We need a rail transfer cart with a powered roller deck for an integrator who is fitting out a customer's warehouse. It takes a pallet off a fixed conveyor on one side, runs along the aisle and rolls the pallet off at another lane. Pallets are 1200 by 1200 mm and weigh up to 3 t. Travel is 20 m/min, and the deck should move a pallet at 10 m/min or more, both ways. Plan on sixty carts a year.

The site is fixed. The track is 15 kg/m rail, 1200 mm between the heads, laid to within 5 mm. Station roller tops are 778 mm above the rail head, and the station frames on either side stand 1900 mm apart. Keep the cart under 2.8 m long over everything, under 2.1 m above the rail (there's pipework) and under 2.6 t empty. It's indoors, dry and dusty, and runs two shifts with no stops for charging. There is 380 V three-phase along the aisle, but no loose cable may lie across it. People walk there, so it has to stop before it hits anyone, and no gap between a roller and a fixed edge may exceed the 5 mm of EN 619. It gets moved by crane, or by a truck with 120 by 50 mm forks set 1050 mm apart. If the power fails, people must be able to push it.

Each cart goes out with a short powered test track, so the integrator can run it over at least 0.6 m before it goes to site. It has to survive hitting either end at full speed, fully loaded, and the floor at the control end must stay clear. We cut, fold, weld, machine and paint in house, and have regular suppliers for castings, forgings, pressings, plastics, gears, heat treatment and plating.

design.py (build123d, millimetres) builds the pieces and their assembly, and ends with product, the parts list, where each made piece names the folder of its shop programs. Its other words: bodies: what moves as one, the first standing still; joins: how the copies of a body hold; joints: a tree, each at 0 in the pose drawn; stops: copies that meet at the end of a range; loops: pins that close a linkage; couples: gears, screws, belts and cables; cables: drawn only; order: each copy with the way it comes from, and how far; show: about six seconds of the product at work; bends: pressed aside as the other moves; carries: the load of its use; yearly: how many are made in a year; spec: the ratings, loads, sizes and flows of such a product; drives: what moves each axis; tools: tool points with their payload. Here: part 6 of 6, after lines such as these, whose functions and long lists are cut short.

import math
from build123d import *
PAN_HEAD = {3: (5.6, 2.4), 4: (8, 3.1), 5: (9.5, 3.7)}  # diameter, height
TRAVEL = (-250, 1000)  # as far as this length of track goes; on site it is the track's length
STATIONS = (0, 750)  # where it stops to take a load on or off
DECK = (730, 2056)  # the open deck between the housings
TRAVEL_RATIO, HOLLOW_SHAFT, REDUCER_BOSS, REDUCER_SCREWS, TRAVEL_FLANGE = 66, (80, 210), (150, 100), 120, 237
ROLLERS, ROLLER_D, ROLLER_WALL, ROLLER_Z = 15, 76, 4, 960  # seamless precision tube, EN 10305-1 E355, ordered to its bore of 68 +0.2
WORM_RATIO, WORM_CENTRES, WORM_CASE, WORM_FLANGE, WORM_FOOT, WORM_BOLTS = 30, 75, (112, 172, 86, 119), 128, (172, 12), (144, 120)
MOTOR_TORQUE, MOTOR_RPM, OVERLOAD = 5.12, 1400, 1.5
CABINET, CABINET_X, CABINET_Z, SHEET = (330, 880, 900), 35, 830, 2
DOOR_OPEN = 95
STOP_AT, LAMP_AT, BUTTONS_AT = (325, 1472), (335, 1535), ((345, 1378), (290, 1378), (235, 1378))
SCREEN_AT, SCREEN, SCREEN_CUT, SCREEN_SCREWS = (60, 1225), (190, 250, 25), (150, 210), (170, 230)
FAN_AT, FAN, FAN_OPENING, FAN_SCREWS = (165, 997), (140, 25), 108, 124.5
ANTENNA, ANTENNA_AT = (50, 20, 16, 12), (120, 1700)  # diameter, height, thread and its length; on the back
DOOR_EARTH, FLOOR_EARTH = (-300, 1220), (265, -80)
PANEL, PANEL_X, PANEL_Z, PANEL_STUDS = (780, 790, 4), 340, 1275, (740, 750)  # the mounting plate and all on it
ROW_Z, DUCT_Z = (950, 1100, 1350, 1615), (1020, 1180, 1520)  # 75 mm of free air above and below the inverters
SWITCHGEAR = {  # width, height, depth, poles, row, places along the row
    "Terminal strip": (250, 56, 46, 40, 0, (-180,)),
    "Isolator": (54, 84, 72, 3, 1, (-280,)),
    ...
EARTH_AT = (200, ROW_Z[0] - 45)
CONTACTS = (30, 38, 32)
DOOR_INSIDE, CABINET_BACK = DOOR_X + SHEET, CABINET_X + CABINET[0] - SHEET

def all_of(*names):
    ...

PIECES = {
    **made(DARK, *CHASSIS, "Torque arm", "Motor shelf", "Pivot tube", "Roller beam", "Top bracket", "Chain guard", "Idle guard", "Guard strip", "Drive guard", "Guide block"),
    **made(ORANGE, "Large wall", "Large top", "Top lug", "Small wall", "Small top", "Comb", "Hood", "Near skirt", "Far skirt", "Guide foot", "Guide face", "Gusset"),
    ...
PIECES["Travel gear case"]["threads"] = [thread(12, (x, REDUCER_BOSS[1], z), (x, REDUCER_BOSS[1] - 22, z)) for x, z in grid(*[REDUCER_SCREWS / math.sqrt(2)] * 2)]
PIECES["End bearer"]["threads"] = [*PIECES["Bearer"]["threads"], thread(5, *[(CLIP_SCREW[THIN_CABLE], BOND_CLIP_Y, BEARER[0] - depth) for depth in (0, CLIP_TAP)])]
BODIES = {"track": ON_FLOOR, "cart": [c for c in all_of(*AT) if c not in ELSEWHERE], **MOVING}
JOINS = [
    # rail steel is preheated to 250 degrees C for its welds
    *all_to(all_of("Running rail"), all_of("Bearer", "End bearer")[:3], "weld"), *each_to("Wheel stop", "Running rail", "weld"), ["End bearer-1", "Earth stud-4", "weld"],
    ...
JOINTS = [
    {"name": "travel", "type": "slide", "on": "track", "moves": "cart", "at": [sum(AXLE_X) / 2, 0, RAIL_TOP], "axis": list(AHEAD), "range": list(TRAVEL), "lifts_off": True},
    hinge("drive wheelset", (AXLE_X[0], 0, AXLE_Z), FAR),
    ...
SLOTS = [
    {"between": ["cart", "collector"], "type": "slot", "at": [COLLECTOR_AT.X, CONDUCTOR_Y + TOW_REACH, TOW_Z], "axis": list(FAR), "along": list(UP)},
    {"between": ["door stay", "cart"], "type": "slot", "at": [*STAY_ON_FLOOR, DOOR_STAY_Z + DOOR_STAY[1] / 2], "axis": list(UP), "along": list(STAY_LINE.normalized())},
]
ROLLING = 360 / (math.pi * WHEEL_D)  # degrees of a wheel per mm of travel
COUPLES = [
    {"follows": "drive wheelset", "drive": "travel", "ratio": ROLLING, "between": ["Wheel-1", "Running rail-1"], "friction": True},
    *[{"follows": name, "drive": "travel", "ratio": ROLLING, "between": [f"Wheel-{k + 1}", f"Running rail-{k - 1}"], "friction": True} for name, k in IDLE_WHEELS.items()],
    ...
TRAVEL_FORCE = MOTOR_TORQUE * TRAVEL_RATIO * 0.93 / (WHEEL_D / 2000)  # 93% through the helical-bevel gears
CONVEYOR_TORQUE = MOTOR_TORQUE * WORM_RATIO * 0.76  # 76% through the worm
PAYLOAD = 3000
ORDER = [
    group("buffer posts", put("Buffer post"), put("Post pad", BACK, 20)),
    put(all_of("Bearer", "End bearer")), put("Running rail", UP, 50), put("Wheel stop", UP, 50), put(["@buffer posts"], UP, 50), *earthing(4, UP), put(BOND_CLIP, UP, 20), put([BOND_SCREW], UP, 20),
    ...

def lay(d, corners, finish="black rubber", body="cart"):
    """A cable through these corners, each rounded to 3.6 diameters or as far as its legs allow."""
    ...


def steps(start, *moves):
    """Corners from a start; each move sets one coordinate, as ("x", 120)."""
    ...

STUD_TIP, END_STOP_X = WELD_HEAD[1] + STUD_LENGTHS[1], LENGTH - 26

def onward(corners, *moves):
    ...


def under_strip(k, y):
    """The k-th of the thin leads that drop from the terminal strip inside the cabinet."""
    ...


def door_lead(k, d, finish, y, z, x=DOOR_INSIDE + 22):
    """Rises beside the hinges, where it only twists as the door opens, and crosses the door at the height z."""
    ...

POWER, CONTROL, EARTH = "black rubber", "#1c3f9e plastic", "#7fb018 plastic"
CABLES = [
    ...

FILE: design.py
    door_lead(3, 5, POWER, SCREEN_AT[0] - SCREEN_CUT[0] / 2 + 1.5, SCREEN_AT[1] + 70),
    door_lead(4, 3, EARTH, DOOR_EARTH[0] - 4, DOOR_EARTH[1], DOOR_INSIDE + 12),
    *[lay(4, steps((DOOR_INSIDE + 22, a[0] - CONTACTS[0] / 2, a[1]), ("y", b[0] + CONTACTS[0] / 2)), CONTROL, "door") for a, b in zip(BUTTONS_AT, BUTTONS_AT[1:])],
    *[lay(2, onward(under_strip(5, y), ("y", y - 126), ("x", FAN_AT[0] + 40), ("z", FAN_AT[1] - FAN[0] / 2)), finish) for y, finish in ((-298, "red plastic"), (-294, "black plastic"))],
    lay(3, steps((CABINET_BACK + SHEET - ANTENNA[3], *ANTENNA_AT), ("x", 310), ("z", ROW_Z[3] + SWITCHGEAR["Radio link"][1] / 2))),
    lay(3, onward(under_strip(4, -65), ("y", EARTH_AT[0]), ("z", EARTH_AT[1]), ("x", PANEL_X - PAN_HEAD[4][1])), EARTH),
    lay(3, onward(under_strip(3, FLOOR_EARTH[1]), ("x", FLOOR_EARTH[0]), ("z", CABINET_Z + SHEET + STUD_TIP)), EARTH),
]

product = {
    "name": "Rail transfer cart with roller conveyor",
    "yearly": 60,
    "pieces": PIECES,
    "bodies": BODIES,
    "joins": JOINS,
    "joints": JOINTS,
    "stops": [{"joint": "travel", "at": TRAVEL[0], "between": ["Wheel-1", "Stop chock-1"]}, {"joint": "travel", "at": TRAVEL[1], "between": ["Buffer stem-3", "Post buffer-1"]},
              {"joint": "door", "at": 0, "between": ["Door-1", "Gasket-1"]}, {"joint": "door", "at": DOOR_OPEN, "between": ["Door stay arm-1", "Door stay pin-1"]}],
    "loops": SLOTS,
    "couples": COUPLES,
    "bends": [["Gasket-1", "Door-1"]],
    "drives": [
        {"joint": "travel", "by": ["Travel motor stator-1", "Travel motor rotor-1"], "rated": round(TRAVEL_FORCE), "peak": round(OVERLOAD * TRAVEL_FORCE), "speed": round(6 * MOTOR_RPM / TRAVEL_RATIO / ROLLING), "brake": True},
        {"joint": "conveyor", "by": ["Roller motor stator-1", "Roller motor rotor-1"], "rated": round(CONVEYOR_TORQUE), "peak": round(OVERLOAD * CONVEYOR_TORQUE), "speed": round(6 * MOTOR_RPM / WORM_RATIO), "brake": True},
    ],
    "tools": [{"on": all_of("Roller axle")[ROLLERS // 2], "at": [sum(DECK) / 2, 0, ROLLER_Z + ROLLER_D / 2], "payload_kg": PAYLOAD}],  # the middle of the deck, over the middle roller's fixed axle; eleven rollers share the load
    "carries": [{"on": all_of("Roller tube")[2:-2], "newtons": round(9.81 * PAYLOAD)}],  # a pallet 1200 long
    "cables": CABLES,
    "order": ORDER,
    "show": [
        {"move": {"conveyor": -420}, "seconds": 1.5, "steady": True},
        {"move": {"travel": STATIONS[1]}, "seconds": 2.4},
        {"move": {"conveyor": -840}, "seconds": 1.5, "steady": True},
        {"move": {"travel": STATIONS[0]}, "seconds": 2.4},
    ],
    "spec": {"grams": 2_800_000, "volts": 380, "watts": 1600},  # estimated: a cart of 2.3 t, and 0.5 t of test track
}
